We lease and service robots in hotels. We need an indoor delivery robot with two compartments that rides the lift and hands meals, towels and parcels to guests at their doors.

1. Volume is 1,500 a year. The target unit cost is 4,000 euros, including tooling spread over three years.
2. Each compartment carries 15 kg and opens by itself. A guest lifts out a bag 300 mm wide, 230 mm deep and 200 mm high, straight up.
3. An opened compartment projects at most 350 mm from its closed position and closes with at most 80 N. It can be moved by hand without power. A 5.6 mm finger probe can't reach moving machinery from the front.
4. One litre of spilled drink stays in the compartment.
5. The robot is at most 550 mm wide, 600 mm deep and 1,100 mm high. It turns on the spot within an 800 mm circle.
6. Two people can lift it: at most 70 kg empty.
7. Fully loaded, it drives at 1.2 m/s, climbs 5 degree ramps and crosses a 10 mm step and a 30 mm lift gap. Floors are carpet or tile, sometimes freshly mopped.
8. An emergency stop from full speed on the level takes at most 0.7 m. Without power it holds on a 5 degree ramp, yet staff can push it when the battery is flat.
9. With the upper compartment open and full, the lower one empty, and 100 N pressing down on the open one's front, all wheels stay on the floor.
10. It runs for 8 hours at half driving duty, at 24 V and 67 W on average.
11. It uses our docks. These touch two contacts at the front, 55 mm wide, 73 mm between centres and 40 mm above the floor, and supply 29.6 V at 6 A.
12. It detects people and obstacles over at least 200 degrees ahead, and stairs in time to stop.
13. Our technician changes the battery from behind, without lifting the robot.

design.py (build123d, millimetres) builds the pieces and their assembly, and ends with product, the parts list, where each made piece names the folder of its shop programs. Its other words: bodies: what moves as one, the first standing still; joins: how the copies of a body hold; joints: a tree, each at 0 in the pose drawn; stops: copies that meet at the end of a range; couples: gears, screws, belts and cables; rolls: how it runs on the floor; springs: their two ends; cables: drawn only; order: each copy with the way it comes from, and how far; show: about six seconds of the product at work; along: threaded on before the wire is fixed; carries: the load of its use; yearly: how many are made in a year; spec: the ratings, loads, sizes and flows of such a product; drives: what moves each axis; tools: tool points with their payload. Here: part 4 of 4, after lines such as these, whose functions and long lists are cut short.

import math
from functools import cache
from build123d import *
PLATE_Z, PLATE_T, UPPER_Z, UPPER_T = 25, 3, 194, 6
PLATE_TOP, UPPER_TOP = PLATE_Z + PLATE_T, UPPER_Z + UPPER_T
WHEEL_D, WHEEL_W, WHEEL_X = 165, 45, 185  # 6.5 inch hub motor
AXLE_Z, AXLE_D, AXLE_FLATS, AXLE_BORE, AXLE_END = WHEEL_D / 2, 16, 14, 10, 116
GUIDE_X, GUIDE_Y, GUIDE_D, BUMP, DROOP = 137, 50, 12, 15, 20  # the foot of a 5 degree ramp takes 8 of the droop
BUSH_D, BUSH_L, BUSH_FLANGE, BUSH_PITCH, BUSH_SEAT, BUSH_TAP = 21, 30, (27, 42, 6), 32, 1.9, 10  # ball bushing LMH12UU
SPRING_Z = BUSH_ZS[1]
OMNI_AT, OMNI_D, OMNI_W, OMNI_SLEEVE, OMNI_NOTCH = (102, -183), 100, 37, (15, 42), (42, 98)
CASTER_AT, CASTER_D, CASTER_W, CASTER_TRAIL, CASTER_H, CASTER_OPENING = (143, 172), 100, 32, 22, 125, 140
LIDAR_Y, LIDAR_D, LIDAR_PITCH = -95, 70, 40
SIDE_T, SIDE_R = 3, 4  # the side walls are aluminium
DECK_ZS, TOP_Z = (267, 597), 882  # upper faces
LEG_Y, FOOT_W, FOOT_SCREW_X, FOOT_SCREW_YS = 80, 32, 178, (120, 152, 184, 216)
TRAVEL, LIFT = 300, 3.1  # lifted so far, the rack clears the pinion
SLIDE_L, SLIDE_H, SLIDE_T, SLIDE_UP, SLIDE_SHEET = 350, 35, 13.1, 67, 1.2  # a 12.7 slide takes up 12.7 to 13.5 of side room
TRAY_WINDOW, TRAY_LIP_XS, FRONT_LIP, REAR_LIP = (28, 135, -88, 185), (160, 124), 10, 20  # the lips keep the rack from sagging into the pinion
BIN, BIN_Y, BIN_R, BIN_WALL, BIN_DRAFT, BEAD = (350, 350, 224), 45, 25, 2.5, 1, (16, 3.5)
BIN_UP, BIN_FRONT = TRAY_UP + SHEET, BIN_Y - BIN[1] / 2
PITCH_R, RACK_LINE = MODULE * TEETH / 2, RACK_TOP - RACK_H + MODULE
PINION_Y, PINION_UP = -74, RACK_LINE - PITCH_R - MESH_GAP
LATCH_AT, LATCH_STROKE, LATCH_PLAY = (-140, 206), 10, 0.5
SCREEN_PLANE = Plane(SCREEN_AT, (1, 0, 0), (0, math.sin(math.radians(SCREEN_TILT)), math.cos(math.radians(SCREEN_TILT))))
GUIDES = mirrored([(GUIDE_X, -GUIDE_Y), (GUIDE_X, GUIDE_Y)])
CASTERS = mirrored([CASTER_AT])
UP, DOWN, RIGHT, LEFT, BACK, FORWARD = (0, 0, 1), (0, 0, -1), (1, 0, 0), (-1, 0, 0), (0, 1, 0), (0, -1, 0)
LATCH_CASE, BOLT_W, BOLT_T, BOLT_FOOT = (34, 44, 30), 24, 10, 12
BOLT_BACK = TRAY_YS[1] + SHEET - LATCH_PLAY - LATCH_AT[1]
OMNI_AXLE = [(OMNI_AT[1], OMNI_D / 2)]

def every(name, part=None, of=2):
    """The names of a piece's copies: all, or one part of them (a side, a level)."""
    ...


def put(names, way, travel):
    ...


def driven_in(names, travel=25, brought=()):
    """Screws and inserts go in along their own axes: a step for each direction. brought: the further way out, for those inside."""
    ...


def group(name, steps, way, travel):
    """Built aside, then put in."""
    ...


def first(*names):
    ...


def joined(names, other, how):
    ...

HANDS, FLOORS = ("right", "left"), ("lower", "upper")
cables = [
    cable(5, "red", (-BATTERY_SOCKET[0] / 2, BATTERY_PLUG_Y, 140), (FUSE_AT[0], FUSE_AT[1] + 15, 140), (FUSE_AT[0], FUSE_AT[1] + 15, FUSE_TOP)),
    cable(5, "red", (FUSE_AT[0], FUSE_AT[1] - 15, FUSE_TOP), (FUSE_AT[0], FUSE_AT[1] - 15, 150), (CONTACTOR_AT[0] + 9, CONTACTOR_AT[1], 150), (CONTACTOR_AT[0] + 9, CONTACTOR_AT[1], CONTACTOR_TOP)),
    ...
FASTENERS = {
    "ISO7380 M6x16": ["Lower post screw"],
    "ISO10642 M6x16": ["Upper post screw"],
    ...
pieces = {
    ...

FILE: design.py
    **{name: {"bought": size} for size, names in FASTENERS.items() for name in names},
}
for name in ("Front frame screw", "Sensor bar screw", "Drop sensor screw"):
    pieces[name]["finish"] = "blackened steel"

CARRIER_PIECES = ("Wheel carrier", "Upper bush", "Lower bush", "Upper bush screw", "Lower bush screw", "Axle cap", "Cap screw", "Hub stator")
DRAWER_PIECES = ("Drawer tray", "Tray nut", "Rail nut", "Rack", "Rack guard", "Rack screw", "Slide rail", "Rail screw", "Bin", "Bin screw", "Door insert", "Door screw")
bodies, joints, stops, springs, couples, drives, joins = {"frame": []}, [], [], [], [], [], []
carrier_steps, wheel_steps, deck_steps, tray_steps, bin_steps = [], [], [], [], []
INTO_SLOTS = [[-2 * SIDE_T, 0, 0], [0, -400, 0]]  # each deck is set into the right wall and screwed; the left wall closes over their tabs

for i, hand in enumerate(HANDS):
    k, n = (1, -1)[i], i + 1
    bodies[f"{hand} carrier"] = [copy for name in CARRIER_PIECES for copy in every(name, i)]
    bodies[f"{hand} wheel"] = [f"Hub rotor-{n}", f"Tyre-{n}"]
    joints.append({"name": f"{hand} suspension", "type": "slide", "on": "frame", "moves": f"{hand} carrier", "at": [k * GUIDE_X, 0, AXLE_Z], "axis": UP, "range": [-DROOP, BUMP], "holds_by": "load"})  # the floor holds it against its springs
    joints.append({"name": f"{hand} wheel", "type": "hinge", "on": f"{hand} carrier", "moves": f"{hand} wheel", "at": [k * WHEEL_X, 0, AXLE_Z], "axis": RIGHT})
    stops.append({"joint": f"{hand} suspension", "at": -DROOP, "between": [every("Lower bush", i)[0], every("Droop buffer", i)[0]]})
    stops.append({"joint": f"{hand} suspension", "at": BUMP, "between": [every("Upper bush", i)[0], every("Bump buffer", i)[0]]})
    springs += [{"copy": copy, "from": [f"{hand} carrier", [*p, SPRING_Z]], "to": ["frame", [*p, UPPER_Z]]} for copy, p in zip(every("Spring", i), GUIDES[2 * i :])]
    drives.append({"joint": f"{hand} wheel", "by": [f"Hub stator-{n}", f"Hub rotor-{n}"], "rated": 8, "peak": 15, "speed": 1200, "brake": True})
    joins.append([f"Hub stator-{n}", f"Axle cap-{n}", "clamp"])
    bushes = [step for name in ("Upper bush", "Lower bush") for step in (*driven_in(every(name, i), BUSH_L), *driven_in(every(f"{name} screw", i)))]
    carrier_steps += group(f"{hand} carrier unit", [first(f"Wheel carrier-{n}"), *bushes], UP, 200)
    wheel_steps += [put([f"Hub stator-{n}", *bodies[f"{hand} wheel"]], DOWN, 160), put([f"Axle cap-{n}"], DOWN, 60), *driven_in(every("Cap screw", i), 80)]

    x, y = CASTERS[i]
    bodies[f"front {hand} caster"], bodies[f"rear {hand} fork"], bodies[f"rear {hand} caster"] = [f"Caster wheel-{n}"], [f"Rear caster fork-{n}"], [f"Rear caster wheel-{n}"]
    joints.append({"name": f"front {hand} caster", "type": "hinge", "on": "frame", "moves": f"front {hand} caster", "at": [k * OMNI_AT[0], *OMNI_AXLE[0]], "axis": RIGHT})
    joints.append({"name": f"rear {hand} swivel", "type": "hinge", "on": "frame", "moves": f"rear {hand} fork", "at": [x, y, CASTER_H - 13], "axis": UP})
    joints.append({"name": f"rear {hand} caster", "type": "hinge", "on": f"rear {hand} fork", "moves": f"rear {hand} caster", "at": [x, y + CASTER_TRAIL, CASTER_D / 2], "axis": RIGHT})

# The latches free one drawer at a time.
for i, (floor, z) in enumerate(zip(FLOORS, DECK_ZS)):
    n, door_copy = i + 1, f"{floor.capitalize()} door-1"
    latch = [f"Latch case-{n}", f"Latch bolt-{n}"]
    bodies[f"{floor} bolt"] = latch[1:]
    joints.append({"name": f"{floor} latch", "type": "slide", "on": "frame", "moves": f"{floor} bolt", "at": [LATCH_AT[0], LATCH_AT[1] + BOLT_BACK - BOLT_T / 2, z + BOLT_FOOT], "axis": DOWN, "range": [0, LATCH_STROKE], "holds_by": latch})  # its own spring keeps the bolt up
    stops += [{"joint": f"{floor} latch", "at": at, "between": latch[::-1]} for at in (0, LATCH_STROKE)]
    drives.append({"joint": f"{floor} latch", "by": latch, "rated": 5, "peak": 10, "speed": 200})
    bodies[f"{floor} drawer"] = [door_copy, *(copy for name in DRAWER_PIECES for copy in every(name, i))]
    bodies[f"{floor} pinion"] = [f"Pinion-{n}", f"Gearmotor shaft-{n}", f"Set screw-{n}"]
    joints.append({"name": f"{floor} drawer", "type": "slide", "on": "frame", "moves": f"{floor} drawer", "at": [0, PINION_Y, z + SLIDE_UP], "axis": FORWARD, "range": [0, TRAVEL], "after": {f"{floor} latch": LATCH_STROKE}})
    joints.append({"name": f"{floor} pinion", "type": "hinge", "on": "frame", "moves": f"{floor} pinion", "at": [0, PINION_Y, z + PINION_UP], "axis": RIGHT})
    stops += [{"joint": f"{floor} drawer", "at": at, "between": [every("Slide rail", i)[0], every("Slide channel", i)[0]]} for at in (0, TRAVEL)]
    couples.append({"follows": f"{floor} pinion", "drive": f"{floor} drawer", "ratio": math.degrees(1 / PITCH_R), "between": [f"Pinion-{n}", f"Rack-{n}"]})
    drives.append({"joint": f"{floor} drawer", "by": [f"Gearmotor case-{n}", f"Gearmotor shaft-{n}"], "rated": 50, "peak": 70, "speed": 84})  # 0.7 N m on the pinion
    joins += joined(every("Deck nut", i) + every("Sensor nut", i), f"Deck-{n}", "press") + joined(every("Tray nut", i) + every("Rail nut", i), f"Drawer tray-{n}", "press")
    joins += joined(every("Door insert", i), door_copy, "press") + [[f"{floor.capitalize()} gasket-1", "Front frame-1", "glue"]]
    motor = [first(f"Motor bracket-{n}"), put([f"Gearmotor case-{n}", f"Gearmotor shaft-{n}"], RIGHT, 60), *driven_in(every("Motor screw", i)), put([f"Pinion-{n}"], LEFT, 25), *driven_in([f"Set screw-{n}"])]
    steps = [first(f"Deck-{n}"), *driven_in(every("Deck nut", i) + every("Sensor nut", i)), put([f"@{floor} drive"], UP, 50), *driven_in(every("Bracket screw", i)), put(every("End sensor", i), UP, 50), *driven_in(every("End sensor screw", i))]
    steps += [put(latch, UP, 50), *driven_in(every("Latch screw", i))]
    deck_steps += [{"group": f"{floor} drive", "steps": motor}, {"group": f"{floor} deck", "steps": steps}, {"put": [f"@{floor} deck"], "path": INTO_SLOTS}]
    deck_steps += driven_in(every("Wall screw", i, 6) + every("Rear wall screw", i))
    rack = group(f"{floor} rack", [first(f"Rack guard-{n}"), put([f"Rack-{n}"], BACK, 330)], DOWN, 20)
    tray = [first(f"Drawer tray-{n}"), *driven_in(every("Tray nut", i) + every("Rail nut", i)), *rack, *driven_in(every("Rack screw", i))]
    tray_steps += [{"group": f"{floor} tray", "steps": tray}, {"put": [f"@{floor} tray"], "path": [[0, 0, LIFT], [0, -450, 0]], "aside": {latch[1]: [0, 0, -LATCH_STROKE]}}, *driven_in(every("Rail screw", i), 40)]
    bin_steps.append({"group": f"{floor} door", "steps": [first(door_copy), *driven_in(every("Door insert", i))]})
    bin_steps += group(f"{floor} bin", [first(f"Bin-{n}"), put([f"@{floor} door"], FORWARD, 80), *driven_in(every("Door screw", i), 80, [(0, 0, 250)])], FORWARD, 450)
    for part, inward in enumerate((12, -12), 2 * i):  # they are driven with the drawer run out
        bin_steps += driven_in(every("Bin screw", part, 4), BIN[2] + 6, [(inward, 0, 0), (0, 450, 0)])

bodies["lidar"] = ["Lidar head-1"]
joints.append({"name": "lidar scan", "type": "hinge", "on": "frame", "moves": "lidar", "at": [0, LIDAR_Y, UPPER_TOP + 30], "axis": UP})
drives.append({"joint": "lidar scan", "by": ["Lidar base-1", "Lidar head-1"], "rated": 0.005, "peak": 0.015, "speed": 3600})
for name, host in (("Plate nut", "Lower plate"), ("Strap nut", "Lower plate"), ("Top deck nut", "Top deck"), ("Rear wall nut", "Rear wall"), ("Fan and speaker nut", "Rear wall")):
    joins += joined(every(name), f"{host}-1", "press")
for name, host in (("Contact insert", "Contact pad"), ("Brow insert", "Brow"), ("Band insert", "Divider band"), ("Chin insert", "Chin"), ("Roof insert", "Roof"), ("Power standoff", "Upper plate"), ("Control standoff", "Top deck")):
    joins += joined(every(name), f"{host}-1", "press")
joins += joined(every("Channel nut", 0), "Right wall-1", "press") + joined(every("Channel nut", 1), "Left wall-1", "press")
joins += joined(every("Shell insert", 0), "Right shell-1", "press") + joined(every("Shell insert", 1), "Left shell-1", "press")
joins += [[buffer, post, "press"] for name in ("Droop buffer", "Bump buffer") for buffer, post in zip(every(name), every("Guide post"))]
joins += joined(every("Cable saddle") + every("Motor plug"), "Rear wall-1", "glue")
joins += joined(["Visor-1", "Light guide-1"], "Brow-1", "glue") + joined(every("Light pipe"), "Visor-1", "glue")
joins += joined(["Screen-1", "Screen bezel-1", "Roof-1"], "Screen tape-1", "glue") + [["Battery pad-1", "Battery strap-1", "glue"]]


def fitted(name, way, screws, travel=60):
    return [put(name, way, travel), *driven_in(screws)]


casters = [put([f"Rear caster {part}-{n}" for part in ("stem", "fork", "wheel")], DOWN, 30) for n in (1, 2)]
hem, feet, drops, drop_screws = every("Hem screw"), every("Foot screw"), every("Drop sensor"), every("Drop sensor screw")
side_feet = len(FOOT_SCREW_YS)
upper_chassis = [
    first("Upper plate-1"),
    put("Power standoff", DOWN, 20),
    *fitted("Rear caster post", DOWN, "Caster screw"),
    *casters,
    *fitted(["Lidar base-1", "Lidar head-1"], UP, "Lidar screw"),
    *fitted("Battery plug", DOWN, "Battery plug screw"),
    *fitted("Reserve battery", DOWN, "Reserve screw"),
    *fitted(drops[2:], DOWN, drop_screws[4:]),
    *fitted("Power board", UP, "Power board screw"),
]
sensor_bar = [first("Sensor bar-1"), *driven_in(every("Depth camera") + drops[:2]), *driven_in(every("Depth camera screw") + drop_screws[:4], 15)]
order = [
    first("Lower plate-1"),
    *driven_in(every("Plate nut") + every("Strap nut")),
    *fitted(every("Chassis post") + every("Caster post"), UP, "Lower post screw"),
    *(step for n in (1, 2) for step in (put([f"Caster sleeve-{n}", f"Caster wheel-{n}"], UP, 100), *driven_in([f"Caster axle-{n}"], 110))),
    *fitted("Guide post", UP, every("Guide screw", 0)),
    put("Droop buffer", UP, 180),
    *carrier_steps,
    put("Bump buffer", UP, 80),
    put("Spring", UP, 90),
    *fitted(["Servo driver-1", "Contactor-1", "Fuse holder-1"], UP, "Gear screw", 200),
    *group("contact pad", [first("Contact pad-1"), *driven_in("Contact insert")], UP, 60),
    *driven_in("Pad screw"),
    *fitted("Charging contact", UP, "Contact screw"),
    *group("strap", [first("Battery strap-1"), put("Battery pad", DOWN, 150)], UP, 200),
    *driven_in("Strap screw"),
    *group("upper chassis", upper_chassis, UP, 220),
    *driven_in(every("Guide screw", 1) + every("Upper post screw")),
    *wheel_steps,
    *fitted("Neck wall", UP, "Neck screw"),
    *group("rear wall", [first("Rear wall-1"), *driven_in(every("Rear wall nut") + every("Fan and speaker nut")), put(every("Cable saddle") + every("Motor plug"), BACK, 25), *fitted("Fan", BACK, "Fan screw"), *fitted("Speaker", BACK, "Speaker screw")], BACK, 60),
    *driven_in(feet[2 * side_feet :]),
    *group("right wall", [first("Right wall-1"), *driven_in(every("Channel nut", 0))], UP, 700),
    *driven_in(feet[:side_feet]),
    *deck_steps,
    {"group": "top deck", "steps": [first("Top deck-1"), *driven_in("Top deck nut"), put("Control standoff", DOWN, 20), *fitted("Drawer board", UP, "Drawer board screw"), *fitted("Computer", UP, "Computer screw")]},
    {"put": ["@top deck"], "path": INTO_SLOTS},
    *driven_in(every("Wall screw", 2, 6)),
    *group("left wall", [first("Left wall-1"), *driven_in(every("Channel nut", 1))], LEFT, 60),
    *driven_in(every("Wall screw", 1)),
    *driven_in(feet[side_feet : 2 * side_feet], 150, [(0, -500, 0)]),
    *(step for k, part in enumerate((0, 2, 1, 3)) for step in (put([f"Slide channel-{k + 1}", f"Slide rail-{k + 1}"], FORWARD, 380), *driven_in(every("Channel screw", part, 4), 40, [(0, -450, 0)]))),
    *tray_steps,
    {"group": "front frame", "steps": [first("Front frame-1"), put("Grommet", BACK, 10), put(["Lower gasket-1", "Upper gasket-1"], FORWARD, 20), *fitted("Camera", FORWARD, "Camera screw")]},
    {"put": ["@front frame"], "path": [[0, -20, 0], [0, 0, -FRONT_LIP - 1], [0, -200, 0]]},  # its sills pass under the trays' lips
    *driven_in("Front frame screw"),
    *group("sensor bar", sensor_bar, FORWARD, 80),
    *driven_in("Sensor bar screw", 80),
    *group("band", [first("Divider band-1"), *driven_in("Band insert", 50)], FORWARD, 80),
    *driven_in("Band screw", brought=[(0, 0, 80), (0, -250, 0)]),
    *group("brow", [first("Brow-1"), *driven_in("Brow insert"), put("Light guide", FORWARD, 20), put("Visor", FORWARD, 20), put("Light pipe", FORWARD, 20), *fitted("Light board", BACK, "Light board screw")], FORWARD, 80),
    *driven_in("Brow screw"),
    *group("right shell", [first("Right shell-1"), *driven_in(every("Shell insert", 0))], RIGHT, 80),
    *group("left shell", [first("Left shell-1"), *driven_in(every("Shell insert", 1))], LEFT, 80),
    *driven_in("Shell screw", 30, [(0, -450, 0)]),
    *driven_in(hem[-4:-2]),
    *group("roof", [first("Roof-1"), *driven_in("Roof insert"), put("Screen tape", UP, 20), put("Screen", SCREEN_PLANE.z_dir, 40), put("Screen bezel", UP, 20), put(["Stop button-1", "Main switch-1", "Release button-1"], UP, 40), put("Button nut", DOWN, 30)], UP, 200),
    *driven_in("Roof screw", 60),
    *group("chin", [first("Chin-1"), *driven_in("Chin insert")], FORWARD, 400),
    *driven_in("Chin screw", 100, [(0, -300, 0)]),
    *group("battery", [first("Battery tray-1"), put("Battery", UP, 60)], BACK, 330),
    *driven_in("Hatch screw"),
    *fitted("Base cover", FORWARD, hem[:-4], 450),
    *bin_steps,
    *group("rear cover", [first("Rear cover-1"), *driven_in("Sonar"), *driven_in("Sonar nut")], BACK, 80),
    *driven_in(every("Rear cover screw") + hem[-2:], 40),
]

PAYLOAD = 15  # kg in each drawer
product = {
    "name": "Hotel delivery robot with two drawers",
    "yearly": 1500,
    "pieces": pieces,
    "bodies": bodies,
    "joins": joins,
    "joints": joints,
    "stops": stops,
    "springs": springs,
    "couples": couples,
    "drives": drives,
    "rolls": {"along": FORWARD, "wheels": [wheel for n, hand in enumerate(HANDS, 1) for wheel in ([f"{hand} wheel", f"Tyre-{n}"], [f"front {hand} caster", f"Caster wheel-{n}"], [f"rear {hand} caster", f"Rear caster wheel-{n}"])]},
    "tools": [{"on": f"Bin-{n}", "at": [0, BIN_Y, z + BIN_UP + 80], "payload_kg": PAYLOAD} for n, z in enumerate(DECK_ZS, 1)],
    "carries": [{"on": [copy], "newtons": 10 * PAYLOAD} for copy in every("Bin")],
    "cables": cables,
    "order": order,
    "show": [
        {"move": {"roll": 500, "lidar scan": 720}, "seconds": 1.2},
        {"light": True, "seconds": 0.2},
        {"move": {"upper latch": LATCH_STROKE}, "seconds": 0.1},
        {"move": {"upper drawer": TRAVEL}, "seconds": 1},
        {"move": {"upper drawer": 0}, "seconds": 0.9},
        {"move": {"upper latch": 0, "lower latch": LATCH_STROKE}, "seconds": 0.1},
        {"move": {"lower drawer": TRAVEL}, "seconds": 1},
        {"move": {"lower drawer": 0}, "seconds": 0.9},
        {"move": {"lower latch": 0}, "seconds": 0.1},
        {"move": {"roll": 0, "lidar scan": 1440}, "seconds": 1.2},
    ],
    "spec": {"grams": 56200, "size": [484, 530, 990], "volts": 24, "watts": 67, "run_hours": 8},
}
